Hand-over after the visit: AC servo motor

The customer builds packaging, printing and food machines and wants an AC servo motor of 5 kW to drive their horizontal axes directly. No axis holds a load with the power off. They would take 5,000 a year.

**Duty.** 15.9 N m at 3000 rpm all day, 47.7 N m in bursts, and up to 6000 rpm. The amplifiers in their cabinets stay: 400 V three-phase, 14 A continuous, 41 A peak, with field weakening. The axes start and stop constantly, so rotor inertia should stay under 20 kg cm².

**Shaft load.** Belts pull with 980 N across the shaft's tip. Other machines push with 490 N along it, but never both at once. The bearings should last 15,000 h at 3000 rpm under the full belt pull.

**Fit.** Machine plates are drilled for the 130 mm servo flange: a 110 mm spigot 3 mm high and four M8 bolts on a 145 mm circle. Couplings take a plain 28 mm shaft, 55 mm long and h6 over its first 50 mm. Behind the plate there is 300 mm, and above the axis 125 mm. Motors stand side by side, so without its plugs the body may be no wider than the flange. The power cable uses their 22-22 round plug and should leave to the right and rear, seen from the shaft. One fitter carries the motor: 20 kg at most.

**Surroundings.** 40 °C air, washing down, and gearbox oil at the shaft. IP67 with plugs on, except where the shaft comes out.

**Position.** The motor must know its angle at switch-on and count whole turns through a power cut. A fitter must be able to change the position sensor on site without opening the motor itself.

Our works has the usual motor-maker's machining, press, winding and assembly shops. Outside we can call on foundries, forges, moulders, extruders, sheet-metal and rubber firms, and makers of magnets, bearings and electronics.

# The design

## What the torque and the belt ask

5000 W at 3000 rpm (314 rad/s) is 15.9 N m, so rating and torque agree. The belt is the harder mechanical case. It pulls 72 mm ahead of the front bearing's middle, and the bearings stand 203.5 mm apart. The front one carries 980 × 275.5 / 203.5 = 1,327 N and the rear one 347 N.

## Slim and long, because of inertia

Torque grows with rotor diameter squared times length, inertia with the fourth power. I choose a rotor 61 mm across its magnets and 160 mm long. As a solid steel cylinder it has 17.1 kg cm²; the gaps between the magnets take a little off, and shaft ends and end rings bring it to about 18. The rated pull on its surface is about 17 kPa, and at peak 51 kPa.

| Choice | Taken | Alternative, and why it loses |
|---|---|---|
| Rotor | 61 × 160 mm | 75 × 106 mm gives the same torque, but 17.1 × (75/61)² = 26 kg cm² |
| Winding | one coil per tooth, 12 teeth, 8 poles | Coils that span a pole cross each other at the ends and lengthen the motor |
| Stator core | hinged, wound opened out | In a closed core the needle must pass a 2.5 mm slot mouth and needs room that copper could fill |
| Front bearing | 6206 | A 6006 of about 13.5 kN lasts some 6,000 h |
| Housing | extruded | A casting with 1.5° draft loses 5.3 mm a side over 201 mm; the wall is 6 mm |
| Angle sensor | unit with its own bearings | A disc on the motor shaft takes its play: 0.02 mm at an 18.5 mm track reads as 0.06° |

## Copper for a 14 A amplifier

Each tooth has 64 turns of 1 mm wire, which fill 55% of the coil's room. Four coils lie in parallel in each phase, so each carries 3.5 A, or 4.5 A/mm². With about 0.65 Ω a coil when warm, 12 × 3.5² × 0.65 = 96 W.

I estimate 2.4 mWb a tooth. Then 1.5 × 4 pole pairs × 64 × 0.0024 × 14 × √2 gives about 18 N m. At 41 A saturation takes its share, and I estimate 48.4 N m. That is under 2% over 47.7, so a field calculation with hot magnets must come before release.

Three copper rings join the coils of each phase and a fourth is the star point. They sit in a moulded carrier behind the coils, and each wire is fused into a fork.

## Magnets that stay on and run smoothly

The 32 magnets sit on flats between nibs, in four rows. Cogging repeats every 15°, so each row is turned 3.75° further. Two pairs of keyways, with sheets laid either way up, give all four angles from one stamping.

At 6000 rpm the magnets (0.76 kg at about 28 mm) pull the glass-fibre band with some 1,330 N. Over 0.3 × 160 mm that is 28 MPa, of the several hundred that cured banding bears. The running gap outside the band is 0.7 mm.

## Holding the core in a hot frame

The core is 0.18 mm larger than the 118 mm frame bore, and the frame goes on at 160 °C. At 110 °C aluminium has outgrown steel by about 0.12 mm and 0.06 mm of grip is left. At these sizes that holds well over 47.7 N m, if the hinged core's joints are fully closed. A core at its low limit, 0.055 mm smaller, has almost no grip left when hot. Then a 4 mm dowel through the frame must hold it: 47.7 N m at 59 mm is 808 N, or 64 MPa of shear. Its reversing pressure on the aluminium wall has to be worked out before release; if it is too high, the core's tolerance must narrow. The shrink fit widens the front mouth by 0.07 mm, so the front register is turned to 118.04 mm and the rear one to 117.97 mm.

## Shaft and bearings

The front bearing locates the shaft. The cover clamps its outer ring through a shim, and a circlip holds the inner one. The rear 6205 floats against a wave washer. Bending at the 28.6 mm circlip groove is 980 N × 64 mm, or 27 MPa; peak torque adds 11 MPa of shear in the 28 mm end. Even with a notch factor of 4 the bending counts as 108 MPa, and C45 bears some 250 in rotating bending. The fluororubber seal turns its sprung lip to the oil.

## An encoder that ignores the shaft's growth

Between cold and hot the shaft and frame part by about 0.15 mm at the rear. The encoder's hub therefore sits on a taper, and a flat spring stops its base from turning while letting it follow. A magnet on the hub serves the turn count, which the amplifier's battery keeps alive. The magnet's sensor and the controller aren't in the model yet and must be added.

## Cables and water

The connector housing is turned 35° toward the rear. Its receptacle sits 26.3 mm above the frame, so the plug's 40.5 mm nut clears it by 6 mm. Leads of 2.5 mm² pass a bush in the frame. O-rings close the round joints. Flat gaskets, 1.5 mm thick in 1.2 mm recesses, lie inside their screw holes.

## How 5,000 a year are made

| Pieces | Material | Process, and what it asks |
|---|---|---|
| Front bracket | aluminium A356 | gravity die casting, for its thick flange; 2° outer draft, turned seats |
| Front cover, rear bracket, connector base, encoder cover | aluminium A380 | die casting; thin walls, draft, machined seats |
| Frame | aluminium 6063-T6 | extrusion; one section throughout |
| Shaft | steel C45 | turned, keyways milled, journals ground |
| End rings, encoder hub | stainless steel 303 | turned |
| Encoder base | aluminium 6061-T6 | turned and milled |
| Stator and rotor sheets | M270-35A, M400-50A | stamped, bonded |
| Slot liners | PET | creased strip |
| Insulators, ring carrier | PBT-GF30 V0 | injection moulding; 1° draft |
| Phase and star rings | copper | stamped flat, rolled |
| Leaf spring | stainless spring steel 301 | stamped |
| Gaskets | NBR | die cut |
| Encoder board | FR4 | etched, soldered |

Bearings, seal, magnets, keys, clips, receptacles, code disc and screws are bought.

## Building it, and changing the encoder

1. Line, wind and close the core, fit the rings and shrink on the frame.
2. Build the rotor from the rear of the shaft, band, magnetise and balance it.
3. Press on the bearings, the front one together with its bracket, then fit the cover.
4. Screw on the rear bracket, guide the rotor in from the front and tighten four screws.
5. Fit the connector housing, then the calibrated encoder and its cover.

To change the encoder, the fitter removes four cover screws, unplugs the harness, and undoes two spring screws and the hub screw. An M5 screw in the hub then pushes the unit off its taper. The new unit must learn the pole angle.

## Check against the brief

- **5 kW, 15.9 and 47.7 N m within 14 and 41 A:** to be tested; the peak is the tighter one.
- **6000 rpm:** to be tested. The winding makes about 470 V between lines there (386 V peak a phase), so it depends on field weakening. If the amplifier trips there, 669 V peak comes back; the customer must say whether it bears that.
- **Inertia under 20 kg cm²:** met, about 18.
- **980 N or 490 N:** met; the front bearing bears 11.2 kN at rest. **15,000 h:** met for fatigue, while the grease's life in a warm motor is to be tested; (19.5 kN / 1.327 kN)³ million turns is about 17,600 h at 3000 rpm. Both loads together would cut it to an estimated 9,300 h.
- **Flange, spigot, bolts, shaft:** met, to the given sizes.
- **300 mm behind, 125 mm above, flange width:** met, with 267, 112 and 130 mm.
- **Cable direction and plug:** met.
- **20 kg:** met at a declared 18 kg. Core 6, copper 2.1, rotor 4.4, frame and brackets 3.1 and the rest 0.8 add up to about 16.4.
- **40 °C air:** to be tested. I estimate up to about 102 °C around the encoder at 6000 rpm, close to the encoder plugs' 105 °C, so plugs for more heat must be found. No sensor sits in the winding, so its heat must be worked out against the PET liners' 130 °C; the encoder's controller reports overheating.
- **IP67 except at the shaft:** to be tested, and for washing down with water jets too, which IP67 doesn't cover. **Oil at the shaft:** to be tested.
- **Angle at switch-on, turn count:** to be tested once the magnet's sensor and the controller are added; the count is lost if the battery fails. The customer must name the amplifiers' serial protocol.
- **Encoder change on site:** met for the mechanics; ask whether the amplifiers can teach it the pole angle.
- **5,000 a year:** the chosen processes suit it; our shops' hours and the cost have still to be worked out.

There is no brake, so the shaft turns freely without power. That suits these axes only.

design.py (build123d, millimetres) builds the pieces and their assembly, and ends with product, the parts list, where each made piece names the folder of its shop programs. Its other words: bodies: what moves as one, the first standing still; joins: how the copies of a body hold; joints: a tree, each at 0 in the pose drawn; cables: drawn only; order: each copy with the way it comes from, and how far; show: about six seconds of the product at work; stands: false if it is held, hung or bolted down; mounted: what a wall, door or bench holds; in_place: wound, tied or threaded where it sits; carries: the load of its use; yearly: how many are made in a year; spec: the ratings, loads, sizes and flows of such a product; drives: what moves each axis; tools: tool points with their payload; tolerances: datums, sizes and fits that matter, by piece. Part 1 of 2:

FILE: design.py
"""AC servo motor, 5 kW, 400 V class, 3000 rpm, with oil seal and absolute encoder.

Motor frame: z runs along the shaft from the mounting face to the rear, y is up.
A name that ends in _AT is a station along z, _D a diameter, _R a radius.
"""
from math import cos, degrees, radians, sin, tan

from build123d import *


# Servo flange of frame size 130: 145 bolt circle, spigot 110 h7, shaft 28 h6
FLANGE, FLANGE_T, CORNER_D, CORNER_R = 130, 12, 165, 3
MOUNT_PCD, MOUNT_D, MOUNT_CHAMFER = 145, 9, 0.5
SPIGOT_D, SPIGOT_H, RECESS_D = 110, 3, 89.5
OUTPUT_D, OUTPUT_L, OUTPUT_USABLE, CENTRE_D = 28, 55, 50, 3.5
TIE_PCD, TIE_ANGLE, NOTCH_W, NOTCH_DEPTH = 137, 30, 13, 7.5
AXIS_HEIGHT = FLANGE / 2

# Fits, threads and casting
SLIP, SHRINK, MOULD_PLAY, LEAD_IN, EDGE_BREAK = 0.04, 0.04, 0.2, 0.5, 0.3
PITCH = {2.5: 0.45, 3: 0.5, 4: 0.7, 5: 0.8}
CLEARANCE = {2.5: 2.9, 3: 3.4, 4: 4.5, 5: 5.5}
STOCK, DRAFT, CORE_DRAFT, MOULD_DRAFT, CAST_R = 0.6, 1.5, 3, 1, 1.5
GRAVITY_STOCK, GRAVITY_DRAFT = 1.2, 2

# Front cover
COVER_AT, COVER_D, COVER_T, COVER_PCD = -2.5, 88, 7.5, 76
SCALLOP_W, SCALLOP_DEPTH, SCALLOP_CORNER_R, COVER_EDGE_R = 11, 4.5, 2, 0.5
POCKET_IN_R, POCKET_OUT_R, POCKET_RIB, POCKET_SPOKE = 26, 40, 4, 20
POCKET_DEPTH, POCKET_SLOPE, POCKET_CORNER_R, POCKET_FLOOR_R = 2.5, 25, 2.5, 0.8
SEAL_SHAFT_D, SEAL_D, SEAL_W, SEAL_SUNK = 30, 45, 7, 0.3
SEAL_STOP_D, SEAL_STOP_T, CLAMP_IN_D, COVER_GROOVE = 41, 1.5, 56, (24.8, 5.5)
FRONT_RING, FRONT_GROOVE_D, FRONT_GROOVE_DEPTH = (63, 1.5), 66.8, 1.15

# Bearings: bore, outside, width
FRONT_BEARING, FRONT_BEARING_AT = (30, 62, 16), 9  # 6206
REAR_BEARING, REAR_BEARING_AT = (25, 52, 15), 213  # 6205
BEARING_SHIM = (50, 62, 0.3)  # DIN 988, picked from 0.1 to 0.5 so that the cover clamps the outer ring
FRONT_CLIP, CLIP_GROOVE_W = (28.6, 5, 3.5, 1.5), 1.6  # DIN 471 30: groove, lug, band, thick
WAVE_WASHER, WAVE_GAP, WAVE_PRESS = (45, 51.4, 0.5), 2.5, 0.3  # inside, outside, thick
SEAT_RING, SEAT_GROOVE_D, SEAT_GROOVE_W = (52, 1.5), 54.5, 2  # keeps the floating outer ring from creeping

# Frame and its two joints
FRAME_AT, FRAME_END_AT, BORE_D = 22, 223, 118
SCOOP_R, SCOOP_EDGE_R, TIE_THREAD = 8.5, 2, 12
LAND_D, LAND_W, LAND_RAMP, FRAME_LEAD_IN = 117, 3, 0.9, 0.8
REGISTER_L, REGISTER_IN_D, REGISTER_PLAY = 5.5, 110, 0.03
MOUTH_SWELL = 0.07  # the shrunk-in stack widens the frame's front mouth, and the front register is turned to suit
JOINT_RING, JOINT_GROOVE_D, JOINT_GROOVE_W, GROOVE_OFF = (113, 2), 114.9, 2.65, 1.2

# Inside of the front bracket
FRONT_WEB, FRONT_HUB_D, FRONT_HUB_EDGE_R, FRONT_STOP_D, FRONT_STOP_T = 7, 70, 4, 55, 2
FRONT_RIB_AT, RIB_W, RIBS, BOSS_D, COVER_THREAD = 19, 4, 8, 8, 10

# Rear bracket, from its joint face
REAR_T, REAR_WEB, REAR_HUB_D, REAR_HUB_L, REAR_RIB_H = 6, 4, 59, 11, 3.5
PAD_D, PAD_H, PAD_BOSS_D, PAD_BOSS_H, PAD_BOSS_CORE_D, REAR_HOLE_D = 74, 5, 6.6, 3, 2.3, 33
CAP_RING, CAP_GROOVE_D, CAP_GROOVE_W = (70, 1.5), 71.7, 2
CAP_PCD, CAP_THREAD, BASE_PCD, BASE_THREAD = 92, 6.2, 64, 6.5
PAD_POCKETS, PAD_POCKET_PCD, PAD_POCKET_W, PAD_POCKET_OFF = 6, 62, 5.5, 13

# Stator: 457 sheets of 12 teeth. The yoke is lanced between the teeth, up to a hinge at the rim; at the seam the hinge is cut away:
# the bonded stack is opened out, wound tooth by tooth in ordered layers, and closed again
STACK_AT, STACK_L, SHEET_T, TEETH, STATOR_BORE_D = 36, 160, 0.35, 12, 63
TOOTH_W, SHOE_R, YOKE_R, SLOT_MOUTH, SLOT_CORNER_R = 10, 33.5, 51, 2.5, 0.5
HINGE_HOLE_D, HINGE_W, LANCE_W = 1.5, 0.7, 0.02
PEG_R, PEG_W, PEG_L, PEG_CORNER_R = 54.5, 3, 3, 0.3
STACK_SHRINK = 0.18  # the frame goes on at 160 C, and still grips by 0.06 at 110 C
STACK_PIN_AT, STACK_PIN_D, STACK_PIN_L, STACK_PIN_R = 185, 4, 8, 57.5
LINER_T, LINER_BEND_R, LINER_FLAP, LINER_PLAY, LINER_OVER = 0.25, 0.25, 6, 0.05, 2.4
SADDLE_H, SADDLE_R, TAIL_R = 3.4, 1, 56.5
INNER_CHEEK, OUTER_CHEEK, TAB = (1.3, 14, 7), (1.5, 24, 11.5), (4, 1.4)  # thick, wide, high
TURNS, WIRE_D, COIL_PLAY = 64, 1, 0.15  # 1.09 over its grade 2 enamel; the copper fills 55% of the coil's room
CARRIER_OUT_R, CARRIER_T, CARRIER_RIB_H, CARRIER_RIB_W, CARRIER_NOTCH_W = 54, 1.5, 3.5, 1.2, 2.4
STAR_R, BUS_PITCH, BUS_T, BUS_H, BUS_PLAY, BUS_END = 36.8, 3.6, 1, 3, 0.1, 2
FORK_H, FORK_DEPTH, PRONG_W, FORK_ANGLE, COIL_SLOT, LEAD_SLOT = 7.5, 2, 1.5, 6, 1.2, 2.2
LEAD_FORKS = {"U": 106, "V": 98, "W": 91}  # degrees

# Rotor: 8 poles in 4 rows, each a quarter of the cogging's pitch further round
ROWS, POLES, STAGGER, CORE_SHEET_T, CORE_FLATS, CORE_SEAT_D = 4, 8, 3.75, 0.5, 52, 35
NIB_H, NIB_CORNER_R, MAGNET_PLAY = 1.1, 0.25, 0.1
ROTOR_D, MAGNET_W, MAGNET_GAP, MAGNET_EDGE, BAND_T = 61, 20, 0.1, 0.2, 0.3
END_RING_D, END_RING_T, BALANCE_PCD, BALANCE_PLACES, BALANCE_SCREW_L = 59, 5, 49, 12, 4
END_RING_SHRINK = 0.08  # the stainless rings go on at 250 C, and still grip when they outgrow the shaft in a hot rotor
KEY_W, KEY_H, KEY_L, KEY_SHAFT_DEPTH, KEY_HUB_DEPTH, KEY_PLAY = 6, 6, 70, 3.5, 2.8, 0.05  # DIN 6885 A
COLLAR_D, NECK_D, RELIEF_W, RELIEF_DEPTH, KEYWAY_R = 38, 31, 2, 0.3, 0.3
STUB_D, STUB_NECK_L, TAPER_L, TAPER, HUB_THREAD = 10, 4.5, 10, 1 / 10, 8
CROSS_PIN_D, CROSS_PIN_L, CROSS_PIN_AT, PIN_PRESS = 2.5, 14, 230.5, 0.02

# Encoder: a calibrated unit with its own two bearings. Its hub sits on the shaft's taper, and a leaf spring keeps its base
# from turning while it follows the shaft's growth and play. Heights are from the underside of the base's two feet
ENCODER_BEARING, ENCODER_BEARING_AT = (15, 24, 5), 234.2  # 6802
ENCODER_WASHER, ENCODER_WAVE_GAP, HUB_CLIP, HUB_GROOVE_W = (20.4, 23.6, 0.2), 1.5, (14.3, 3.6, 2.2, 1), 1.1  # DIN 471 15
LEAF_T, LEAF_PCD, LEAF_W, LEAF_EYE_R, LEAF_ANGLE, LEAF_THREAD = 0.3, 51, 4, 3.5, 45, 6.5
BASE_D, BASE_BOSS_D, BASE_LIP_D, BASE_LIP_T, BASE_ROOM_D = 58, 29, 21.5, 1, 45.6
FOOT_H, FOOT_RELIEF_W, FOOT_RELIEF_OFF = 1, 12, 22
POST_R, POST_THREAD, BOARD_D, BOARD_T, BOARD_HOLE_D, BOARD_EYE_D = 25.5, 5.5, 58, 1.6, 2.7, 8.5
BOARD_PIN_D, BOARD_PIN_L, BOARD_PIN_SUNK, BOARD_PIN_PLAY = 2.5, 6, 4, 0.05
TRACK_R, DISC_D, DISC_T, DISC_LIFT, DISC_PLAY, SENSOR, SENSOR_GAP = 18.5, 44, 1, 1.7, 0.2, (4, 1.1), 1.5
LAMP_D, LAMP_L, LAMP_PLAY, WIRE_WAY = 5.4, 5, 0.1, 3
HUB_AT, HUB_SHOULDER_D, HUB_FLANGE_D, HUB_FLANGE_T, HUB_WEB, HUB_WELL_D = 229.5, 17.5, 24, 1.2, 4, 7.5
HUB_SLOT_W, HUB_SLOT_DEPTH, TAPER_ROOM, JACK_M = 2.6, 2.7, 1, 5  # an M5 screw in the web lifts the hub off its taper
DISC_BORE, TURN_MAGNET, TURN_SENSOR_R = 16, (21, 1), 9.5
SOCKETS, SOCKET_PITCH, SOCKET_W, SOCKET_H, PLUG_H = {5: (10, 0), 2: (TRACK_R, 11)}, 1, 4, 4.7, 6  # Pico-Clasp by ways
WIRE_ARCH, WIRE_BEND_R = 25.5, 3
CAP_L, CAP_D, CAP_WALL, CAP_EDGE_R, CAP_EAR_R, CAP_EAR_T = 38, 80, 2.8, 4, 5.5, 5
PRY_R, PRY_H, PRY_ANGLES = 49.2, 1.5, (45, 225)  # a blade goes under the tips of two ears
CAP_PAD_W, CAP_PAD_Y, SIGNAL_Z, SIGNAL_HOLE_D, SIGNAL_THREAD = 25, 42, 23, 12, 4.6
SIGNAL_FLANGE, SIGNAL_HOLES, SIGNAL_FLANGE_T, SIGNAL_D, SIGNAL_L = 22, 16, 2.2, 17, 15

# Connector base: its face looks along +x of its own frame, turned on the top of the frame
HOOD_PLACE, HOOD_ANGLE, HOOD_H, HOOD_L, HOOD_W, HOOD_LEAN, HOOD_EDGE_R = (24.5, 207), 35, 47, 26, 42, 20, 4
HOOD_WALL, HOOD_FACE_T, HOOD_COLUMN, HOOD_EAR_R, HOOD_EAR_T = 3.2, 3.5, (10, 25), 5.5, 6.5
HOOD_EARS, LEAD_HOLE, LEAD_HOLE_D, EARTH_PLACE = ((-37, 27), (-9, -27)), (-18, 9.5), 16, (-14.5, -13)
BUSH_BORE, BUSH_L, BUSH_FLANGE, HOOD_RELIEF = 13.6, 6.3, (17.5, 1), 0.6
# MIL-DTL-5015 receptacle 22-22, thread 1-3/8-18 UNEF; its plug's nut is 40.5 across and clears the frame by 6
POWER_H, POWER_D, POWER_L = 26.3, 34.9, 22
POWER_FLANGE, POWER_HOLES, POWER_FLANGE_T, POWER_HOLE_D, POWER_PINS = 41.3, 31.75, 3, 32.2, 11
POWER_THREAD, EAR_THREAD, EARTH_THREAD, POWER_TAIL, POWER_HOLE_L, INSERT_D = 6, 6.6, 5.8, 10, 12, 28
LUG_T, LUG_ARM, LUG_H, LOCK_WASHER_T, SPOT_FACE_D = 0.8, 7, 9, 0.5, 9
LEAD_D, SIGNAL_WIRE_D, HARNESS_LOOP = 2.5, 0.8, (14, -10, 10)

# Gaskets: each lies in a recess, so that its screws clamp metal on metal and stay outside the seal
GASKET_T, GASKET_SEAT, GASKET_PLAY, GASKET_FRONT_R = 1.5, 1.2, 0.2, 8
POWER_GASKET, SIGNAL_GASKET = (32.4, 37.4, 39.4), (12.4, 16.2, 17.4)  # inside, outside, recess

SHEETS = int(STACK_L / SHEET_T)
STACK_END_AT = STACK_AT + STACK_L
ROW_L = STACK_L / ROWS
FRAME_L = FRAME_END_AT - FRAME_AT
FRONT_REGISTER_D, REAR_REGISTER_D = BORE_D + MOUTH_SWELL - REGISTER_PLAY, BORE_D - REGISTER_PLAY
HALF_TOOTH = 180 / TEETH
RECESS_AT = COVER_AT + COVER_T
FRONT_STOP_AT = FRONT_BEARING_AT + FRONT_BEARING[2]
COLLAR_END_AT = STACK_AT - END_RING_T
END_RING_BORE = CORE_SEAT_D + SHRINK - END_RING_SHRINK
CORE_SHEETS = round(STACK_L / CORE_SHEET_T)
ROW_SHEETS = CORE_SHEETS // ROWS
ROW_ANGLES = [STAGGER * (row - (ROWS - 1) / 2) for row in range(ROWS)]
REAR_FLOOR = REAR_BEARING_AT + REAR_BEARING[2] + WAVE_GAP - FRAME_END_AT
SEAT_GROOVE_Z = REAR_BEARING_AT + (REAR_BEARING[2] - SEAT_GROOVE_W) / 2 - FRAME_END_AT
CAP_AT = FRAME_END_AT + REAR_T
LEAF_AT = CAP_AT + PAD_H + PAD_BOSS_H
BASE_AT = LEAF_AT + LEAF_T
STUB_AT = REAR_BEARING_AT + REAR_BEARING[2]
TAPER_AT = STUB_AT + STUB_NECK_L
SHAFT_END_AT = TAPER_AT + TAPER_L
CARRIER_AT = STACK_END_AT + OUTER_CHEEK[2]
BUS_AT = CARRIER_AT + CARRIER_T
BUS_R = {name: STAR_R + BUS_PITCH * k for k, name in enumerate(("star", *"UVW"))}
TOOTH_ANGLES = [2 * HALF_TOOTH * k for k in range(TEETH)]
KEYS_AT, KEY_ANGLES = (STACK_AT + ROW_L, STACK_END_AT - ROW_L), (0, 180)
HOOD_FOOT_L = HOOD_L + HOOD_H * tan(radians(HOOD_LEAN))
HOOD_FOOT_W = HOOD_W + 2 * HOOD_H * tan(radians(MOULD_DRAFT))
LAMP_ANGLE = -90
POST_ANGLES, BOARD_PIN_ANGLES = (60, 180, 300), (90, 260)
FOOT_ANGLES, LEAF_EYE_ANGLES = (LEAF_ANGLE, LEAF_ANGLE + 180), (LEAF_ANGLE + 90, LEAF_ANGLE + 270)

LOW = (Align.CENTER, Align.CENTER, Align.MIN)
MOTOR = Plane((0, 0, AXIS_HEIGHT), x_dir=(-1, 0, 0), z_dir=(0, 1, 0)).location
HOOD = Location((*HOOD_PLACE, FLANGE), (0, 0, HOOD_ANGLE))


def turned(x, y, angle):
    a = radians(angle)
    return x * cos(a) - y * sin(a), x * sin(a) + y * cos(a)


def circle_of(pcd, angles):
    return [turned(pcd / 2, 0, a) for a in angles]


def square_of(side):
    return [turned(side / 2, side / 2, a) for a in range(0, 360, 90)]


def lean(height, angle=CORE_DRAFT):
    return height * tan(radians(angle))


def on_roof(x, y):
    """A place under the connector base, in the frame's own coordinates."""
    dx, dy = turned(x, y, HOOD_ANGLE)
    return -(HOOD_PLACE[0] + dx), FLANGE / 2, HOOD_PLACE[1] + dy - FRAME_AT


MOUNT_HOLES = circle_of(MOUNT_PCD, range(45, 360, 90))
TIE_HOLES = circle_of(TIE_PCD, range(TIE_ANGLE, 360, 90))
COVER_HOLES = circle_of(COVER_PCD, range(45, 360, 90))
CAP_HOLES = circle_of(CAP_PCD, range(45, 360, 90))
BASE_HOLES = circle_of(BASE_PCD, [LAMP_ANGLE + a for a in LEAF_EYE_ANGLES])
FEET, LEAF_EYES = circle_of(LEAF_PCD, FOOT_ANGLES), circle_of(BASE_PCD, LEAF_EYE_ANGLES)
POSTS, BOARD_PINS = circle_of(2 * POST_R, POST_ANGLES), circle_of(2 * POST_R, BOARD_PIN_ANGLES)
BALANCE_HOLES = circle_of(BALANCE_PCD, range(0, 360, 360 // BALANCE_PLACES))


def outline(points, plane=Plane.XY):
    """A closed sketch through (x, y) or (x, y, corner radius)."""
    with BuildSketch(plane) as sketch:
        Polygon(*[p[:2] for p in points], align=None)
        for x, y, radius in (p for p in points if len(p) == 3):
            fillet(sketch.vertices().sort_by_distance((x, y, 0))[0], radius)
    return sketch.sketch


def half_section(points):
    """The sketch of a round feature, through (radius, z)."""
    return outline(points, Plane.XZ)


def drilled(d, depth):
    """A blind hole from z = 0 downward, with the point of a 140 degree drill."""
    with BuildPart() as hole:
        revolve(half_section([(0, 0), (d / 2, 0), (d / 2, -depth), (0, -depth - lean(d / 2, 20))]), Axis.Z)
    return hole.part


def drill_depth(m, thread):
    return thread + 1.6 * PITCH[m]


def tapped(m, thread):
    with BuildPart() as hole:
        Cylinder(m / 2, thread, align=(Align.CENTER, Align.CENTER, Align.MAX))
        add(drilled(round(m - PITCH[m], 2), drill_depth(m, thread)))
    return hole.part


def frame_points():
    """The frame's section: a square whose corners are scooped out for the M8 bolts."""
    side, scoop = FLANGE / 2, MOUNT_HOLES[0][0] - SCOOP_R
    corner = [(side, scoop, SCOOP_EDGE_R), (scoop, scoop, SCOOP_R), (scoop, side, SCOOP_EDGE_R)]
    return [(*turned(x, y, a), r) for a in range(0, 360, 90) for x, y, r in corner]


def register_cut(d, way, reach):
    """What is turned off a bracket's joint face (z = 0) and its register, which points along way."""
    r, end, g0, g1 = d / 2, REGISTER_L, GROOVE_OFF, GROOVE_OFF + JOINT_GROOVE_W
    points = [(reach, 0), (r, 0), (r, g0), (JOINT_GROOVE_D / 2, g0), (JOINT_GROOVE_D / 2, g1), (r, g1), (r, end - LEAD_IN),
              (r - LEAD_IN, end), (REGISTER_IN_D / 2 - 1, end), (REGISTER_IN_D / 2 - 1, end + 2), (reach, end + 2)]
    return [(x, way * z) for x, z in points]


def rib_pockets(inside, outside, bosses, z):
    """The sketch of the pockets between a bracket's ribs and screw bosses."""
    with BuildSketch(Plane.XY.offset(z)) as pockets:
        Circle(outside)
        Circle(inside, mode=Mode.SUBTRACT)
        with PolarLocations(0, RIBS // 2, angular_range=180):
            Rectangle(FLANGE, RIB_W, mode=Mode.SUBTRACT)
        with Locations(*bosses):
            Circle(BOSS_D / 2, mode=Mode.SUBTRACT)
        fillet(pockets.vertices(), 2.5)
    return pockets.sketch


def at_level(part, z):
    return part.edges().filter_by_position(Axis.Z, z - 0.01, z + 0.01)


def notch(width, depth, floor_r):
    """The room for a sunk screw's head: its floor on z = 0, open toward -z and +x."""
    with BuildPart() as room:
        with BuildSketch():
            SlotCenterPoint((width, 0), (0, 0), width)
        extrude(amount=-depth, taper=-CORE_DRAFT)
        fillet(at_level(room, 0), floor_r)
    return room.part


def front_bracket_casting():
    stock, draft = GRAVITY_STOCK, GRAVITY_DRAFT
    bore_r, hub_r, rim_r = FRONT_BEARING[1] / 2 - stock, FRONT_HUB_D / 2, REGISTER_IN_D / 2
    face, web, hub_end = -SPIGOT_H - stock, RECESS_AT + FRONT_WEB, FRONT_STOP_AT + FRONT_STOP_T
    joint, rim_end = FRAME_AT + stock, FRAME_AT + REGISTER_L + stock
    stop, floor, spigot, register = FRONT_STOP_AT - stock, RECESS_AT - stock, SPIGOT_D / 2 + stock, BORE_D / 2 + stock
    with BuildPart() as casting:
        with BuildSketch(Plane.XY.offset(NOTCH_DEPTH)) as flange:
            Rectangle(FLANGE, FLANGE)
            Circle(CORNER_D / 2, mode=Mode.INTERSECT)
            fillet(flange.vertices(), CORNER_R)
        extrude(amount=-NOTCH_DEPTH - stock, taper=draft)
        extrude(flange.sketch, FLANGE_T - NOTCH_DEPTH, taper=draft)
        extrude(outline(frame_points(), Plane.XY.offset(NOTCH_DEPTH)), joint - NOTCH_DEPTH, taper=draft)
        with Locations(*[Location((x, y, NOTCH_DEPTH), (0, 0, 90 * k)) for k, (x, y) in enumerate(TIE_HOLES)]):
            add(notch(NOTCH_W, NOTCH_DEPTH + 2 * stock, CAST_R), mode=Mode.SUBTRACT)
        revolve(half_section([
            (0, face), (spigot, face), (spigot + lean(SPIGOT_H), -stock, CAST_R), (spigot + 3, -stock), (spigot + 3, joint - 1), (register + 3, joint - 1),
            (register + 3, joint), (register + lean(REGISTER_L), joint, CAST_R), (register, rim_end), (0, rim_end)]), Axis.Z)
        # The room for the coil ends round the bearing hub, and the ribs
        revolve(half_section([
            (0, hub_end), (hub_r, hub_end, FRONT_HUB_EDGE_R), (hub_r + lean(hub_end - FRONT_RIB_AT), FRONT_RIB_AT, CAST_R),
            (rim_r - lean(rim_end - FRONT_RIB_AT), FRONT_RIB_AT, CAST_R), (rim_r, rim_end), (0, rim_end)]), Axis.Z, mode=Mode.SUBTRACT)
        extrude(rib_pockets(hub_r + 2, rim_r - 2.1, COVER_HOLES, FRONT_RIB_AT), web - FRONT_RIB_AT, taper=CORE_DRAFT, mode=Mode.SUBTRACT)
        fillet(at_level(casting, web), CAST_R)
        # The cover's recess and the bearing's seat, cored from the front
        revolve(half_section([
            (0, face), (RECESS_D / 2 - stock, face), (RECESS_D / 2 - stock - lean(floor - face), floor, CAST_R), (bore_r, floor),
            (bore_r - lean(stop - floor, draft), stop, CAST_R), (FRONT_STOP_D / 2 - stock, stop),
            (FRONT_STOP_D / 2 - stock - lean(hub_end - stop), hub_end), (0, hub_end)]), Axis.Z, mode=Mode.SUBTRACT)
    return casting.part


def front_bore_points():
    """The floor of the cover's recess, the step for its O-ring, and the bearing's seat."""
    seat, groove, step = FRONT_BEARING[1] / 2, FRONT_GROOVE_D / 2, RECESS_AT + FRONT_GROOVE_DEPTH
    return [(RECESS_D / 2, RECESS_AT), (groove, RECESS_AT), (groove, step), (seat + LEAD_IN, step), (seat, step + LEAD_IN), (seat, FRONT_STOP_AT)]


def make_front_bracket():
    spigot, recess, reach = SPIGOT_D / 2, RECESS_D / 2, CORNER_D / 2 + 1
    with BuildPart() as bracket:
        add(front_bracket_casting())
        revolve(half_section([
            (reach, 0), (spigot, 0), (spigot, -SPIGOT_H + LEAD_IN), (spigot - LEAD_IN, -SPIGOT_H), (recess, -SPIGOT_H),
            *front_bore_points(), (FRONT_STOP_D / 2, FRONT_STOP_AT), (FRONT_STOP_D / 2, FRAME_AT + REGISTER_L), (0, FRAME_AT + REGISTER_L),
            (0, -SPIGOT_H - 2), (reach, -SPIGOT_H - 2)]), Axis.Z, mode=Mode.SUBTRACT)
        revolve(half_section([(r, FRAME_AT + z) for r, z in register_cut(FRONT_REGISTER_D, 1, reach)]), Axis.Z, mode=Mode.SUBTRACT)
        with Locations(Plane.XY.rotated((180, 0, 0))):
            with Locations(*MOUNT_HOLES):
                CounterSinkHole(MOUNT_D / 2, MOUNT_D / 2 + MOUNT_CHAMFER, FLANGE_T + 1, 90)
        with Locations(*TIE_HOLES):
            Hole(CLEARANCE[5] / 2)
        with Locations(*[Location((x, y, RECESS_AT), (180, 0, 0)) for x, y in COVER_HOLES]):
            add(tapped(4, COVER_THREAD), mode=Mode.SUBTRACT)
    return bracket.part


COVER_HUB_T = SEAL_SUNK + SEAL_W + SEAL_STOP_T
COVER_PILOT_T = FRONT_BEARING_AT - BEARING_SHIM[2] - COVER_AT


def front_cover_casting():
    rim, pilot, clamp, (groove_r, groove_z) = COVER_D / 2, FRONT_BEARING[1] / 2 + STOCK, CLAMP_IN_D / 2, COVER_GROOVE
    back, end, stop = COVER_T + STOCK, COVER_PILOT_T + STOCK, SEAL_SUNK + SEAL_W - STOCK
    with BuildPart() as casting:
        with BuildSketch(Plane.XY.offset(SCALLOP_DEPTH)) as face:
            Circle(rim)
            with PolarLocations(COVER_PCD / 2, 4, 45):
                SlotCenterPoint((SCALLOP_W / 2, 0), (0, 0), SCALLOP_W, mode=Mode.SUBTRACT)
            fillet([v for v in face.vertices() if v.X ** 2 + v.Y ** 2 > (rim - 0.1) ** 2 and abs(v.Y) > 1], SCALLOP_CORNER_R)
        extrude(amount=-SCALLOP_DEPTH, taper=2)
        with BuildSketch(Plane.XY.offset(POCKET_DEPTH)) as floors:
            inset = lean(POCKET_DEPTH, POCKET_SLOPE)
            Circle(POCKET_OUT_R - inset)
            Circle(POCKET_IN_R + inset, mode=Mode.SUBTRACT)
            for angle in (0, 90):
                Rectangle(COVER_D, POCKET_RIB + 2 * inset, rotation=angle, mode=Mode.SUBTRACT)
                Rectangle(COVER_D, POCKET_SPOKE + 2 * inset, rotation=angle + 45, mode=Mode.SUBTRACT)
            fillet(floors.vertices(), POCKET_CORNER_R - inset)
        extrude(amount=-POCKET_DEPTH, taper=-POCKET_SLOPE, mode=Mode.SUBTRACT)
        fillet(at_level(casting, POCKET_DEPTH), POCKET_FLOOR_R)
        fillet(casting.faces().sort_by(Axis.Z)[0].edges(), COVER_EDGE_R)
        revolve(half_section([
            (0, SCALLOP_DEPTH), (rim, SCALLOP_DEPTH), (rim - lean(back - SCALLOP_DEPTH), back), (pilot + lean(end - back), back, 0.8),
            (pilot, end), (clamp, end), (clamp - lean(end - groove_z, 4), groove_z, 1), (groove_r + 0.3, groove_z, 1),
            (groove_r, COVER_HUB_T), (0, COVER_HUB_T)]), Axis.Z)
        revolve(half_section([
            (0, 0), (SEAL_D / 2 - STOCK, 0), (SEAL_D / 2 - STOCK - lean(stop), stop), (SEAL_STOP_D / 2 - STOCK, stop),
            (SEAL_STOP_D / 2 - STOCK - lean(COVER_HUB_T - stop), COVER_HUB_T), (0, COVER_HUB_T)]), Axis.Z, mode=Mode.SUBTRACT)
    return casting.part


def make_front_cover():
    pilot, seat, stop = (FRONT_BEARING[1] - SLIP) / 2, SEAL_D / 2, SEAL_SUNK + SEAL_W
    with BuildPart() as cover:
        add(front_cover_casting())
        revolve(half_section([
            (COVER_D, COVER_T), (pilot, COVER_T), (pilot, COVER_PILOT_T - LEAD_IN), (pilot - LEAD_IN, COVER_PILOT_T),
            (SEAL_STOP_D / 2, COVER_PILOT_T), (SEAL_STOP_D / 2, stop), (seat, stop), (seat, LEAD_IN), (seat + LEAD_IN, 0), (0, 0),
            (0, COVER_PILOT_T + 2), (COVER_D, COVER_PILOT_T + 2)]), Axis.Z, mode=Mode.SUBTRACT)
        with Locations(*COVER_HOLES):
            Hole(CLEARANCE[4] / 2)
    return cover.part


# Journals: diameter, from, to. Output h6, seal land h8, bearing seats k5
JOURNALS = {"output": (OUTPUT_D - 0.006, -OUTPUT_L, OUTPUT_USABLE - OUTPUT_L),
            "seal": (SEAL_SHAFT_D - 0.02, COVER_AT - 0.5, FRONT_BEARING_AT - CLIP_GROOVE_W),
            "front": (FRONT_BEARING[0] + 0.01, FRONT_BEARING_AT, FRONT_STOP_AT - RELIEF_W),
            "core": (CORE_SEAT_D + SHRINK, COLLAR_END_AT + RELIEF_W, STACK_END_AT + END_RING_T + LEAD_IN),
            "rear": (REAR_BEARING[0] + 0.01, REAR_BEARING_AT + RELIEF_W, STUB_AT)}
# Grooves: diameter, from, to
SHAFT_GROOVES = {"bearing clip": (FRONT_CLIP[0], FRONT_BEARING_AT - CLIP_GROOVE_W, FRONT_BEARING_AT),
                 "front": (FRONT_BEARING[0] - 2 * RELIEF_DEPTH, JOURNALS["front"][2], FRONT_STOP_AT),
                 "core": (CORE_SEAT_D - 2 * RELIEF_DEPTH, COLLAR_END_AT, JOURNALS["core"][1]),
                 "rear": (REAR_BEARING[0] - 2 * RELIEF_DEPTH, REAR_BEARING_AT, JOURNALS["rear"][1])}
CENTRE_DRILL_D, CENTRE_DEPTH, REAR_CENTRE_D = 1.6, 3.5, 5


def taper_r(station):
    """The encoder's seat, 1 in 10."""
    return (STUB_D - TAPER * (station - TAPER_AT)) / 2


def shaft_points(grinding=0):
    """The turned outline from tip to stub, with so much a side left on the journals and the taper."""
    out, seal, front, core, rear = (d / 2 + grinding for d, _, _ in JOURNALS.values())
    collar, neck, stub, tip, c = COLLAR_D / 2, NECK_D / 2, STUB_D / 2, taper_r(SHAFT_END_AT) + grinding, LEAD_IN
    core_end, taper_from = JOURNALS["core"][2], TAPER_AT + 2 * grinding / TAPER
    return [(out - 1 - grinding, -OUTPUT_L), (out, -OUTPUT_L + 1 + grinding), (out, JOURNALS["output"][2]), (seal, JOURNALS["seal"][1]),
            (seal, JOURNALS["seal"][2]), (front, FRONT_BEARING_AT), (front, FRONT_STOP_AT), (collar - c, FRONT_STOP_AT),
            (collar, FRONT_STOP_AT + c), (collar, COLLAR_END_AT - c), (collar - c, COLLAR_END_AT), (core, COLLAR_END_AT),
            (core, core_end), (neck, core_end + 8), (neck, REAR_BEARING_AT - c), (neck - c, REAR_BEARING_AT),
            (rear, REAR_BEARING_AT), (rear, STUB_AT - c - grinding), (rear - c - grinding, STUB_AT), (stub + c, STUB_AT), (stub, STUB_AT + c),
            (stub, taper_from), (tip + c * TAPER / 2, SHAFT_END_AT - c - grinding), (tip - c - grinding, SHAFT_END_AT)]


def make_shaft():
    """The keyways lie in opposite pairs, so that the shaft is in balance."""
    floor = CORE_SEAT_D / 2 - KEY_SHAFT_DEPTH
    with BuildPart() as keyway:
        with BuildSketch(Plane.YZ.offset(floor)):
            SlotOverall(KEY_L, KEY_W, rotation=90)
        extrude(amount=KEY_H)
        fillet(keyway.faces().sort_by(Axis.X)[0].edges(), KEYWAY_R)
    with BuildPart() as shaft:
        revolve(half_section([(0, -OUTPUT_L), *shaft_points(), (0, SHAFT_END_AT)]), Axis.Z)
        for d, start, end in SHAFT_GROOVES.values():
            revolve(half_section([(d / 2, start), (COLLAR_D, start), (COLLAR_D, end), (d / 2, end)]), Axis.Z, mode=Mode.SUBTRACT)
        with Locations(*[Location((0, 0, z), (0, 0, a)) for z in KEYS_AT for a in KEY_ANGLES]):
            add(keyway.part, mode=Mode.SUBTRACT)
        with Locations(Location((0, 0, -OUTPUT_L), (180, 0, 0))):
            add(drilled(CENTRE_DRILL_D, CENTRE_DEPTH), mode=Mode.SUBTRACT)
            CounterSinkHole(CENTRE_DRILL_D / 2, CENTRE_D / 2, CENTRE_DEPTH, 60)
        with Locations((0, 0, SHAFT_END_AT)):
            add(tapped(4, HUB_THREAD), mode=Mode.SUBTRACT)
            CounterSinkHole(4 / 2, REAR_CENTRE_D / 2, CENTRE_DEPTH, 60)
        with Locations(Plane.YZ.shift_origin((0, 0, CROSS_PIN_AT))):
            Hole((CROSS_PIN_D - PIN_PRESS) / 2)
    return shaft.part


def ring_points(inside, outside, length, c=LEAD_IN):
    a, b = inside / 2, outside / 2
    return [(a, c), (a + c, 0), (b - c, 0), (b, c), (b, length - c), (b - c, length), (a + c, length), (a, length - c)]


# Two pairs of keyways, half a stagger and one and a half off a pole: with the sheet either way up, they give the four rows
CORE_KEYWAYS = (STAGGER / 2, 90 + 1.5 * STAGGER)


def core_points():
    """A flat for each magnet, between two nibs that locate it."""
    flat, side = CORE_FLATS / 2, (MAGNET_W + MAGNET_PLAY) / 2
    pole = [(flat + NIB_H, -side), (flat, -side), (flat, side), (flat + NIB_H, side)]
    return [(*turned(x, y, 360 / POLES * k), NIB_CORNER_R) for k in range(POLES) for x, y in pole]


def core_keyway_points(angle):
    inside, floor, half = CORE_SEAT_D / 2 - 2, CORE_SEAT_D / 2 + KEY_HUB_DEPTH, (KEY_W + KEY_PLAY) / 2
    return [(*turned(x, y, angle), *radius) for x, y, *radius in ((inside, -half), (floor, -half, KEYWAY_R), (floor, half, KEYWAY_R), (inside, half))]


def make_rotor_core():
    """One sheet of the core; a quarter of them are bonded into each row's packet."""
    with BuildPart() as sheet:
        with BuildSketch():
            add(outline(core_points()))
            Circle(CORE_SEAT_D / 2, mode=Mode.SUBTRACT)
            add([outline(core_keyway_points(a + side)) for a in CORE_KEYWAYS for side in KEY_ANGLES], mode=Mode.SUBTRACT)
        extrude(amount=CORE_SHEET_T)
    return sheet.part


def make_end_ring():
    """The rotor is balanced at both rings, to ISO 21940 G2.5, by set screws in these holes."""
    with BuildPart() as ring:
        revolve(half_section(ring_points(END_RING_BORE, END_RING_D, END_RING_T)), Axis.Z)
        with Locations(*BALANCE_HOLES):
            Hole(4 / 2)
    return ring.part


def make_magnet():
    with BuildPart() as magnet:
        with BuildSketch() as loaf:
            Circle(ROTOR_D / 2)
            with Locations((CORE_FLATS / 2, 0)):
                Rectangle(ROTOR_D, MAGNET_W, align=(Align.MIN, Align.CENTER), mode=Mode.INTERSECT)
            chamfer(loaf.vertices().group_by(Axis.X)[0], MAGNET_EDGE)
        extrude(amount=(ROW_L - MAGNET_GAP) / 2, both=True)
    return magnet.part


def tube(inside, outside, length):
    with BuildPart() as ring:
        Cylinder(outside / 2, length, align=LOW)
        Hole(inside / 2)
    return ring.part


def make_band():
    return tube(ROTOR_D, ROTOR_D + 2 * BAND_T, STACK_L)


def make_key():
    with BuildPart() as key:
        with BuildSketch(Plane.YZ):
            SlotOverall(KEY_L - 0.2, KEY_W - 0.02, rotation=90)
        extrude(amount=KEY_H)
        chamfer(key.faces().filter_by(Axis.X).edges(), KEYWAY_R + 0.1)
    return key.part


def slot_points():
    """The slot that lies on +x, from its mouth round to its mouth."""
    half = radians(HALF_TOOTH)
    mouth = (SHOE_R - SLOT_MOUTH / 2 * sin(half)) / cos(half)
    side = [(STATOR_BORE_D / 2 - 2, -SLOT_MOUTH / 2), (mouth, -SLOT_MOUTH / 2),
            *[(*turned(u, TOOTH_W / 2, -HALF_TOOTH), SLOT_CORNER_R) for u in (SHOE_R, YOKE_R)]]
    return [*side, (YOKE_R / cos(half), 0, SLOT_CORNER_R), *[(x, -y, *radius) for x, y, *radius in side[::-1]]]


def notch_points():
    """The notch on +x; a dowel through the frame clocks the stack by one of the four."""
    floor, half, outside = STACK_PIN_R - 0.2, STACK_PIN_D / 2 + 0.1, BORE_D / 2 + 0.5
    return [(outside, half), (floor, half, 0.3), (floor, -half, 0.3), (outside, -half)]


HINGE_R = BORE_D / 2 - HINGE_W - HINGE_HOLE_D / 2
SLOT_ANGLES = [a + HALF_TOOTH for a in TOOTH_ANGLES]
SEAM_ANGLE = SLOT_ANGLES[-1]


def make_lamination():
    with BuildPart() as sheet:
        with BuildSketch():
            Circle((BORE_D + STACK_SHRINK) / 2)
            Circle(STATOR_BORE_D / 2, mode=Mode.SUBTRACT)
            with PolarLocations(0, TEETH, HALF_TOOTH):
                add(outline(slot_points()), mode=Mode.SUBTRACT)
            with PolarLocations(HINGE_R, TEETH, HALF_TOOTH):
                Circle(HINGE_HOLE_D / 2, mode=Mode.SUBTRACT)
            with PolarLocations(HINGE_R, 1, SEAM_ANGLE):
                Rectangle(2 * HINGE_HOLE_D, HINGE_HOLE_D, align=(Align.MIN, Align.CENTER), mode=Mode.SUBTRACT)
            with PolarLocations(YOKE_R, TEETH, HALF_TOOTH):
                Rectangle(HINGE_R - YOKE_R, LANCE_W, align=(Align.MIN, Align.CENTER), mode=Mode.SUBTRACT)
            with PolarLocations(PEG_R, TEETH):
                RectangleRounded(PEG_W, PEG_W, PEG_CORNER_R, mode=Mode.SUBTRACT)
            with PolarLocations(0, 4):
                add(outline(notch_points()), mode=Mode.SUBTRACT)
        extrude(amount=SHEET_T)
    return sheet.part


def slot_side(r, off):
    """The point at that radius along the tooth on +x which lies so far from the middle of the slot."""
    return r, lean(r, HALF_TOOTH) - off / cos(radians(HALF_TOOTH))


def liner_face(inset):
    """From the long flap's end round the shoe, the flank and the yoke to the short flap's end; inset from the outside."""
    long, short = LINER_PLAY + inset, 2 * LINER_PLAY + LINER_T + inset
    shoe, flank, yoke = SHOE_R + long, TOOTH_W / 2 + long, YOKE_R - long
    end = YOKE_R / cos(radians(HALF_TOOTH)) - LINER_BEND_R - LINER_T
    return [turned(end, -long, HALF_TOOTH), slot_side(shoe, long), (shoe, flank), (yoke, flank), slot_side(yoke, short),
            turned(end - LINER_FLAP, -short, HALF_TOOTH)]


def liner_points():
    outer, inner = liner_face(0), liner_face(LINER_T)[::-1]
    return [outer[0], *[(*p, LINER_BEND_R + LINER_T) for p in outer[1:-1]], outer[-1],
            inner[0], *[(*p, LINER_BEND_R) for p in inner[1:-1]], inner[-1]]


def make_slot_liner():
    """It lines one flank of a tooth. After winding its two flaps are folded over the coil and overlap, so that each coil side is
    wrapped all round: against the steel, against the next phase and against the slot's mouth."""
    with BuildPart() as liner:
        extrude(outline(liner_points()), STACK_L / 2 + LINER_OVER, both=True)
    return liner.part


def make_insulator():
    """The cap on one end of a tooth that lies on +x: a saddle for the wire between two cheeks."""
    with BuildPart() as cap:
        with BuildSketch(Plane.YZ.offset(SHOE_R - INNER_CHEEK[0] / 2)) as saddle:
            Rectangle(TOOTH_W - MOULD_PLAY, SADDLE_H, align=(Align.CENTER, Align.MIN))
            fillet(saddle.vertices().group_by(Axis.Y)[-1], SADDLE_R)
        extrude(amount=TAIL_R - SHOE_R + INNER_CHEEK[0] / 2)
        for r, (thick, wide, high) in ((SHOE_R - INNER_CHEEK[0], INNER_CHEEK), (YOKE_R, OUTER_CHEEK)):
            with BuildSketch(), Locations((r, 0)):
                Rectangle(thick, wide, align=(Align.MIN, Align.CENTER))
            extrude(amount=high, taper=MOULD_DRAFT)
        with Locations((YOKE_R + OUTER_CHEEK[0] / 2, 0, OUTER_CHEEK[2])):
            Box(OUTER_CHEEK[0] - 2 * lean(OUTER_CHEEK[2], MOULD_DRAFT), *TAB, align=LOW)
        with BuildSketch(), Locations((PEG_R, 0)):
            RectangleRounded(PEG_W - MOULD_PLAY, PEG_W - MOULD_PLAY, 2 * PEG_CORNER_R)
        extrude(amount=-PEG_L)
        chamfer(cap.edges().group_by(Axis.Z)[0], 0.3)
    return cap.part


def coil_build(r):
    """How thick the winding lies on the tooth at that radius."""
    return slot_side(r, 2 * (LINER_PLAY + LINER_T))[1] - TOOTH_W / 2 - LINER_PLAY - LINER_T


def make_coil():
    """Its turns lie in ordered layers and are drawn as one solid."""
    wide, long = TOOTH_W + 2 * (LINER_PLAY + LINER_T), STACK_L + 2 * SADDLE_H
    with BuildPart() as coil:
        for r in (SHOE_R + LINER_T + COIL_PLAY, YOKE_R - LINER_T - COIL_PLAY):
            with BuildSketch(Plane.YZ.offset(r)):
                RectangleRounded(wide + 2 * coil_build(r), long + 2 * coil_build(r), SADDLE_R + coil_build(r))
        loft(ruled=True)
        with BuildSketch(Plane.YZ.offset(SHOE_R)):
            RectangleRounded(wide, long, SADDLE_R)
        extrude(amount=YOKE_R - SHOE_R, mode=Mode.SUBTRACT)
    return coil.part


# Each coil has its inner tail on the star ring and its outer tail on its phase's ring: the angles of each ring's forks
COIL_FORKS = {"star": [a + FORK_ANGLE for a in TOOTH_ANGLES],
              **{phase: [a - FORK_ANGLE for a in TOOTH_ANGLES[k::3]] for k, phase in enumerate("UVW")}}
GROOVE_HALF = BUS_T / 2 + BUS_PLAY
CARRIER_IN_R, CARRIER_RIM_R = STAR_R - GROOVE_HALF - CARRIER_RIB_W, BUS_R["W"] + GROOVE_HALF + CARRIER_RIB_W


def make_ring_carrier():
    """The tails pass it in the open: inside its bore, and in notches of its rim."""
    grooves = list(BUS_R.values())
    ribs = zip([CARRIER_IN_R, *[r + GROOVE_HALF for r in grooves]], [*[r - GROOVE_HALF for r in grooves], CARRIER_RIM_R])
    with BuildPart() as carrier:
        with BuildSketch():
            Circle(CARRIER_OUT_R)
            Circle(CARRIER_IN_R, mode=Mode.SUBTRACT)
            with PolarLocations(YOKE_R + OUTER_CHEEK[0] / 2, TEETH):
                Rectangle(OUTER_CHEEK[0], TAB[0] + 2 * MOULD_PLAY, mode=Mode.SUBTRACT)
            with PolarLocations(CARRIER_OUT_R, TEETH, -FORK_ANGLE):
                SlotOverall(2 * (CARRIER_OUT_R - CARRIER_RIM_R - MOULD_PLAY), CARRIER_NOTCH_W, mode=Mode.SUBTRACT)
        extrude(amount=CARRIER_T)
        top, slant = CARRIER_T + CARRIER_RIB_H, lean(CARRIER_RIB_H, MOULD_DRAFT)
        for a, b in ribs:
            revolve(half_section([(a, CARRIER_T), (b, CARRIER_T), (b - slant, top), (a + slant, top)]), Axis.Z)
    return carrier.part


def bus_forks(name):
    """A ring's forks, as (length round the ring from the first, width of the slot); a phase's ring begins with its lead's."""
    first = LEAD_FORKS.get(name, COIL_FORKS[name][0])
    forks = [(BUS_R[name] * radians((a - first) % 360), COIL_SLOT) for a in COIL_FORKS[name]]
    return sorted(forks + [(0, LEAD_SLOT)] * (name in LEAD_FORKS))


def bus_ends(name):
    forks = bus_forks(name)
    return -forks[0][1] / 2 - PRONG_W - BUS_END, forks[-1][0] + forks[-1][1] / 2 + PRONG_W + BUS_END


def bus_ring(name):
    """A copper strip rolled to an open hoop, with its first fork on +x. The forks stand clear above the carrier's ribs:
    each wire is laid in from above, and welding tongs close the two prongs on it."""
    r = BUS_R[name]

    def stretch(start, end, low, high):
        plane = Plane.XZ.rotated((0, 0, degrees(start / r)))
        with BuildSketch(plane) as section, Locations((r, low)):
            Rectangle(BUS_T, high - low, align=(Align.CENTER, Align.MIN))
        return section.sketch, Axis.Z, degrees((end - start) / r)

    with BuildPart() as ring:
        revolve(*stretch(*bus_ends(name), 0, BUS_H))
        for middle, slot in bus_forks(name):
            revolve(*stretch(middle - slot / 2 - PRONG_W, middle + slot / 2 + PRONG_W, BUS_H, FORK_H))
            revolve(*stretch(middle - slot / 2, middle + slot / 2, FORK_H - FORK_DEPTH, FORK_H), mode=Mode.SUBTRACT)
    return ring.part


def make_star_ring():
    return bus_ring("star")


def make_u_ring():
    return bus_ring("U")


def make_v_ring():
    return bus_ring("V")


def make_w_ring():
    return bus_ring("W")


LAND_Z = STACK_END_AT - FRAME_AT
STACK_PIN_SEAT_D = STACK_PIN_D - 0.02
STACK_PIN_HOLE = (0, FLANGE / 2, STACK_PIN_AT - FRAME_AT)


def frame_bore_points():
    bore, land, c = BORE_D / 2, LAND_D / 2, FRAME_LEAD_IN
    return [(bore + lean(c, 30), 0), (bore, c), (bore, LAND_Z), (land, LAND_Z + LAND_RAMP), (land, LAND_Z + LAND_RAMP + LAND_W),
            (bore, LAND_Z + 2 * LAND_RAMP + LAND_W), (bore, FRAME_L - c), (bore + lean(c, 30), FRAME_L)]


def foot_points(play=0):
    """The outline of the connector base's gasket, or with play, of its recess in the frame."""
    side, front, back = HOOD_FOOT_W / 2 + play, GASKET_FRONT_R + play, HOOD_EDGE_R + play
    return [(play, -side, front), (play, side, front), (-HOOD_FOOT_L - play, side, back), (-HOOD_FOOT_L - play, -side, back)]


def make_frame():
    roof = at(FRAME_AT).inverse() * HOOD
    with BuildPart() as frame:
        extrude(outline(frame_points()), FRAME_L)
        revolve(half_section([(0, 0), *frame_bore_points(), (0, FRAME_L)]), Axis.Z, mode=Mode.SUBTRACT)
        with Locations(*[Location((x, y, z), (turn, 0, 0)) for x, y in TIE_HOLES for z, turn in ((0, 180), (FRAME_L, 0))]):
            add(tapped(5, TIE_THREAD), mode=Mode.SUBTRACT)
        extrude(outline(foot_points(GASKET_PLAY), Plane(roof)), -GASKET_SEAT, mode=Mode.SUBTRACT)
        with Locations(roof * Pos(*LEAD_HOLE, -GASKET_SEAT)):
            CounterSinkHole(LEAD_HOLE_D / 2, LEAD_HOLE_D / 2 + EDGE_BREAK, FLANGE_T, 90)
        with Locations(roof * Pos(*EARTH_PLACE, -GASKET_SEAT)):
            add(tapped(4, EARTH_THREAD), mode=Mode.SUBTRACT)
        with Locations(*[roof * Pos(x, y) for x, y in HOOD_EARS]):
            add(tapped(4, EAR_THREAD), mode=Mode.SUBTRACT)
        with Locations(Location(STACK_PIN_HOLE, (-90, 0, 0))):
            Hole(STACK_PIN_SEAT_D / 2, FLANGE_T)
    return frame.part

def make_lead_bush():
    bore, shank, (flange_d, flange_t) = BUSH_BORE / 2, LEAD_HOLE_D / 2 + 0.15, BUSH_FLANGE
    with BuildPart() as bush:
        revolve(half_section([(bore, -BUSH_L, 0.5), (shank, -BUSH_L, 0.5), (shank, 0), (flange_d / 2, 0), (flange_d / 2, flange_t),
                              (bore, flange_t, 0.8)]), Axis.Z)
    return bush.part


def dowel(d, length):
    """ISO 2338."""
    with BuildPart() as pin:
        Cylinder(d / 2, length, align=LOW)
        chamfer(pin.edges().filter_by(GeomType.CIRCLE), d / 10)
    return pin.part


def rear_bracket_casting():
    bore, hub, rim = REAR_BEARING[1] / 2 - STOCK, REAR_HUB_D / 2, REGISTER_IN_D / 2
    rim_end, web, back = -REGISTER_L - STOCK, REAR_T - REAR_WEB, REAR_T + STOCK
    pad, floor, register, pitch = REAR_T + PAD_H, REAR_FLOOR - STOCK, BORE_D / 2 + STOCK, 360 // PAD_POCKETS
    with BuildPart() as casting:
        extrude(outline(frame_points(), Plane.XY.offset(-STOCK)), REAR_T + 2 * STOCK, taper=2)
        revolve(half_section([
            (0, -REAR_HUB_L), (hub, -REAR_HUB_L, 1), (hub + lean(REAR_HUB_L - REAR_RIB_H), -REAR_RIB_H, 0.8),
            (rim - lean(REGISTER_L - REAR_RIB_H), -REAR_RIB_H, 0.8), (rim, rim_end), (register, rim_end),
            (register + lean(REGISTER_L), -STOCK, 0.8), (register + 2, -STOCK), (register + 2, back),
            (PAD_D / 2 + STOCK + lean(PAD_H), back, 0.8), (PAD_D / 2 + STOCK, pad), (0, pad)]), Axis.Z)
        extrude(rib_pockets(hub + 1.6, rim - 1.3, CAP_HOLES, web), -REAR_RIB_H - web, taper=-CORE_DRAFT, mode=Mode.SUBTRACT)
        fillet(at_level(casting, web), 1)
        with BuildSketch(Plane.XY.offset(pad)):
            arc = Edge.make_circle(PAD_POCKET_PCD / 2, start_angle=PAD_POCKET_OFF, end_angle=pitch - PAD_POCKET_OFF)
            for angle in range(0, 360, pitch):
                SlotArc(arc, PAD_POCKET_W, rotation=LAMP_ANGLE + LEAF_EYE_ANGLES[0] + angle)
        extrude(amount=-PAD_H - STOCK, taper=5, mode=Mode.SUBTRACT)
        fillet(at_level(casting, pad - PAD_H - STOCK), 0.8)
        with BuildSketch(Plane.XY.offset(pad)), Locations(*BASE_HOLES):
            Circle(PAD_BOSS_D / 2)
        extrude(amount=PAD_BOSS_H + STOCK, taper=CORE_DRAFT)
        with BuildSketch(Plane.XY.offset(pad + PAD_BOSS_H + STOCK)), Locations(*BASE_HOLES):
            Circle(PAD_BOSS_CORE_D / 2)
        extrude(amount=-drill_depth(3, BASE_THREAD) - STOCK, taper=DRAFT, mode=Mode.SUBTRACT)
        revolve(half_section([
            (0, -REAR_HUB_L), (bore, -REAR_HUB_L), (bore - lean(floor + REAR_HUB_L, 1.5), floor, 1), (REAR_HOLE_D / 2 - STOCK, floor),
            (REAR_HOLE_D / 2 - STOCK - lean(pad - floor), pad), (0, pad)]), Axis.Z, mode=Mode.SUBTRACT)
    return casting.part


def make_rear_bracket():
    """Two bosses on its pad carry the encoder's leaf spring."""
    seat, pad, hole, ring = REAR_BEARING[1] / 2, (PAD_D - SLIP) / 2, REAR_HOLE_D / 2, SEAT_GROOVE_D / 2
    face, top, groove, c = REAR_T + PAD_H, REAR_T + PAD_H + PAD_BOSS_H, REAR_T + GROOVE_OFF, LEAD_IN
    with BuildPart() as bracket:
        add(rear_bracket_casting())
        revolve(half_section(register_cut(REAR_REGISTER_D, -1, FLANGE)), Axis.Z, mode=Mode.SUBTRACT)
        revolve(half_section([
            (0, -REAR_HUB_L), (seat + c, -REAR_HUB_L), (seat, -REAR_HUB_L + c), (seat, SEAT_GROOVE_Z), (ring, SEAT_GROOVE_Z),
            (ring, SEAT_GROOVE_Z + SEAT_GROOVE_W), (seat, SEAT_GROOVE_Z + SEAT_GROOVE_W), (seat, REAR_FLOOR), (hole, REAR_FLOOR), (hole, top),
            (pad - c, top), (pad - c, face), (pad, face - c), (pad, groove + CAP_GROOVE_W),
            (CAP_GROOVE_D / 2, groove + CAP_GROOVE_W), (CAP_GROOVE_D / 2, groove), (pad, groove), (pad, REAR_T), (FLANGE, REAR_T),
            (FLANGE, top + 2), (0, top + 2)]), Axis.Z, mode=Mode.SUBTRACT)
        with Locations(*TIE_HOLES):
            Hole(CLEARANCE[5] / 2)
        with Locations(*[(x, y, REAR_T) for x, y in CAP_HOLES]):
            add(tapped(4, CAP_THREAD), mode=Mode.SUBTRACT)
        with Locations(*[(x, y, top) for x, y in BASE_HOLES]):
            add(tapped(3, BASE_THREAD), mode=Mode.SUBTRACT)
    return bracket.part


def hood_room_points(z):
    """The inside of the connector base at that height; two columns behind the face take the receptacle's screws."""
    back = -HOOD_FOOT_L + HOOD_WALL / cos(radians(HOOD_LEAN)) + lean(z, HOOD_LEAN)
    slant = lean(z, 1.5)
    side, column, gap, face = HOOD_FOOT_W / 2 - HOOD_WALL - slant, -HOOD_COLUMN[0] - slant, HOOD_COLUMN[1] / 2 + 1 - slant, -HOOD_FACE_T - slant
    half = [(back, side, 2), (column, side, 2), (column, gap, 2), (face, gap, 1.2)]
    return [*half, *[(x, -y, r) for x, y, r in half[::-1]]]


def hood_foot():
    with BuildSketch() as foot:
        for x, y in HOOD_EARS:
            SlotCenterPoint((x, y * 0.88), (x, y), 2 * HOOD_EAR_R)
    return foot.sketch


def hood_room():
    with BuildPart() as room:
        loft([outline(hood_room_points(z), Plane.XY.offset(z)) for z in (-STOCK, HOOD_H - HOOD_WALL)], ruled=True)
        fillet(at_level(room, HOOD_H - HOOD_WALL), 0.8)
    return room.part


def hood_outside():
    with BuildPart() as skin:
        for z, length, width in ((-STOCK, HOOD_FOOT_L + lean(STOCK, HOOD_LEAN), HOOD_FOOT_W), (HOOD_H, HOOD_L, HOOD_W)):
            face = STOCK + lean(HOOD_H - z, MOULD_DRAFT)
            with BuildSketch(Plane.XY.offset(z)), Locations((face, 0)):
                Rectangle(length + face, width, align=(Align.MAX, Align.CENTER))
        loft(ruled=True)
        fillet([e for e in skin.edges() if e.center().X < 0 and e.center().Z > 0], HOOD_EDGE_R)
        extrude(Plane.XY.offset(-STOCK) * hood_foot(), HOOD_EAR_T + STOCK, taper=CORE_DRAFT)
    return skin.part


# The corner of the foot that reaches over the rear bracket is relieved
HOOD_RELIEF_Y = FRAME_END_AT - HOOD_RELIEF - HOOD_PLACE[1]


def make_connector_base():
    with BuildPart() as hood:
        add(hood_outside())
        add(hood_room(), mode=Mode.SUBTRACT)
        split(bisect_by=Plane.XY, keep=Keep.TOP)
        split(bisect_by=Plane.YZ, keep=Keep.BOTTOM)
        with Locations(Rot(0, 0, -HOOD_ANGLE) * Pos(0, HOOD_RELIEF_Y)):
            Box(2 * HOOD_W, HOOD_W, HOOD_RELIEF, align=(Align.CENTER, Align.MIN, Align.MIN), mode=Mode.SUBTRACT)
        # Toothed washers bite into the bare spot faces, and earth the base through its two screws
        with Locations(*[(x, y, HOOD_EAR_T) for x, y in HOOD_EARS]):
            CounterBoreHole(CLEARANCE[4] / 2, SPOT_FACE_D / 2, LOCK_WASHER_T, HOOD_EAR_T)
        with Locations(Plane.YZ.shift_origin((0, 0, POWER_H))):
            CounterBoreHole(POWER_HOLE_D / 2, POWER_GASKET[2] / 2, GASKET_SEAT, POWER_HOLE_L)
            with Locations(*square_of(POWER_HOLES)):
                add(tapped(3, POWER_THREAD), mode=Mode.SUBTRACT)
    return hood.part


def make_base_gasket():
    with BuildPart() as gasket:
        extrude(outline(foot_points()), GASKET_T)
        extrude(outline(hood_room_points(0)), GASKET_T, mode=Mode.SUBTRACT)
    return gasket.part


def flange_plate(side, corner, holes, hole_d, thick):
    with BuildPart() as plate:
        with BuildSketch():
            RectangleRounded(side, side, corner)
            with Locations(*square_of(holes)):
                Circle(hole_d / 2, mode=Mode.SUBTRACT)
        extrude(amount=thick)
    return plate.part


def make_power_gasket():
    return tube(*POWER_GASKET[:2], GASKET_T)


def make_signal_gasket():
    return tube(*SIGNAL_GASKET[:2], GASKET_T)


def receptacle_shell(flange, d, length, tail_d, tail):
    """A round threaded shell on its flange, with a keyed mouth."""
    thick = flange.bounding_box().max.Z
    floor, mouth = thick + 1, d / 2 - d / 12
    with BuildPart() as shell:
        add(flange)
        crests = [(d / 2 - 0.7 * (k % 2), length - 0.75 * k - 0.75) for k in range(int((length - thick - 3) / 0.75))]
        revolve(half_section([(0, -tail), (tail_d / 2, -tail), (tail_d / 2, thick), (d / 2 - 1.2, thick), (d / 2 - 1.2, crests[-1][1] - 0.75),
                              *crests[::-1], (d / 2 - 0.7, length), (mouth, length), (mouth, floor), (0, floor)]), Axis.Z)
        with Locations((0, mouth, floor)):
            Box(d / 12, d / 12, length - floor - 2, align=LOW)
    return shell.part


SIGNAL_PINS = [(x, y) for y, row in ((2.6, (-2.6, 0, 2.6)), (0, (-3.9, -1.3, 1.3, 3.9)), (-2.6, (-2.6, 0, 2.6))) for x in row]
SIGNAL_TAIL, INSERT_KEY = 8, 2.4


def make_power_receptacle():
    """The shell alone: its insert is plugged in from behind, along a key and up to a shoulder."""
    flange = flange_plate(POWER_FLANGE, 4, POWER_HOLES, CLEARANCE[3], POWER_FLANGE_T)
    with BuildPart() as shell:
        add(receptacle_shell(flange, POWER_D, POWER_L, POWER_HOLE_D - 0.4, POWER_TAIL - 2))
        Hole(INSERT_D / 2 - INSERT_KEY)
        with BuildSketch(Plane.XY.offset(POWER_FLANGE_T)):
            Circle(INSERT_D / 2)
            with Locations((0, INSERT_D / 2)):
                Rectangle(INSERT_KEY, INSERT_KEY, mode=Mode.SUBTRACT)
        extrude(amount=-POWER_FLANGE_T - POWER_TAIL, mode=Mode.SUBTRACT)
    return shell.part
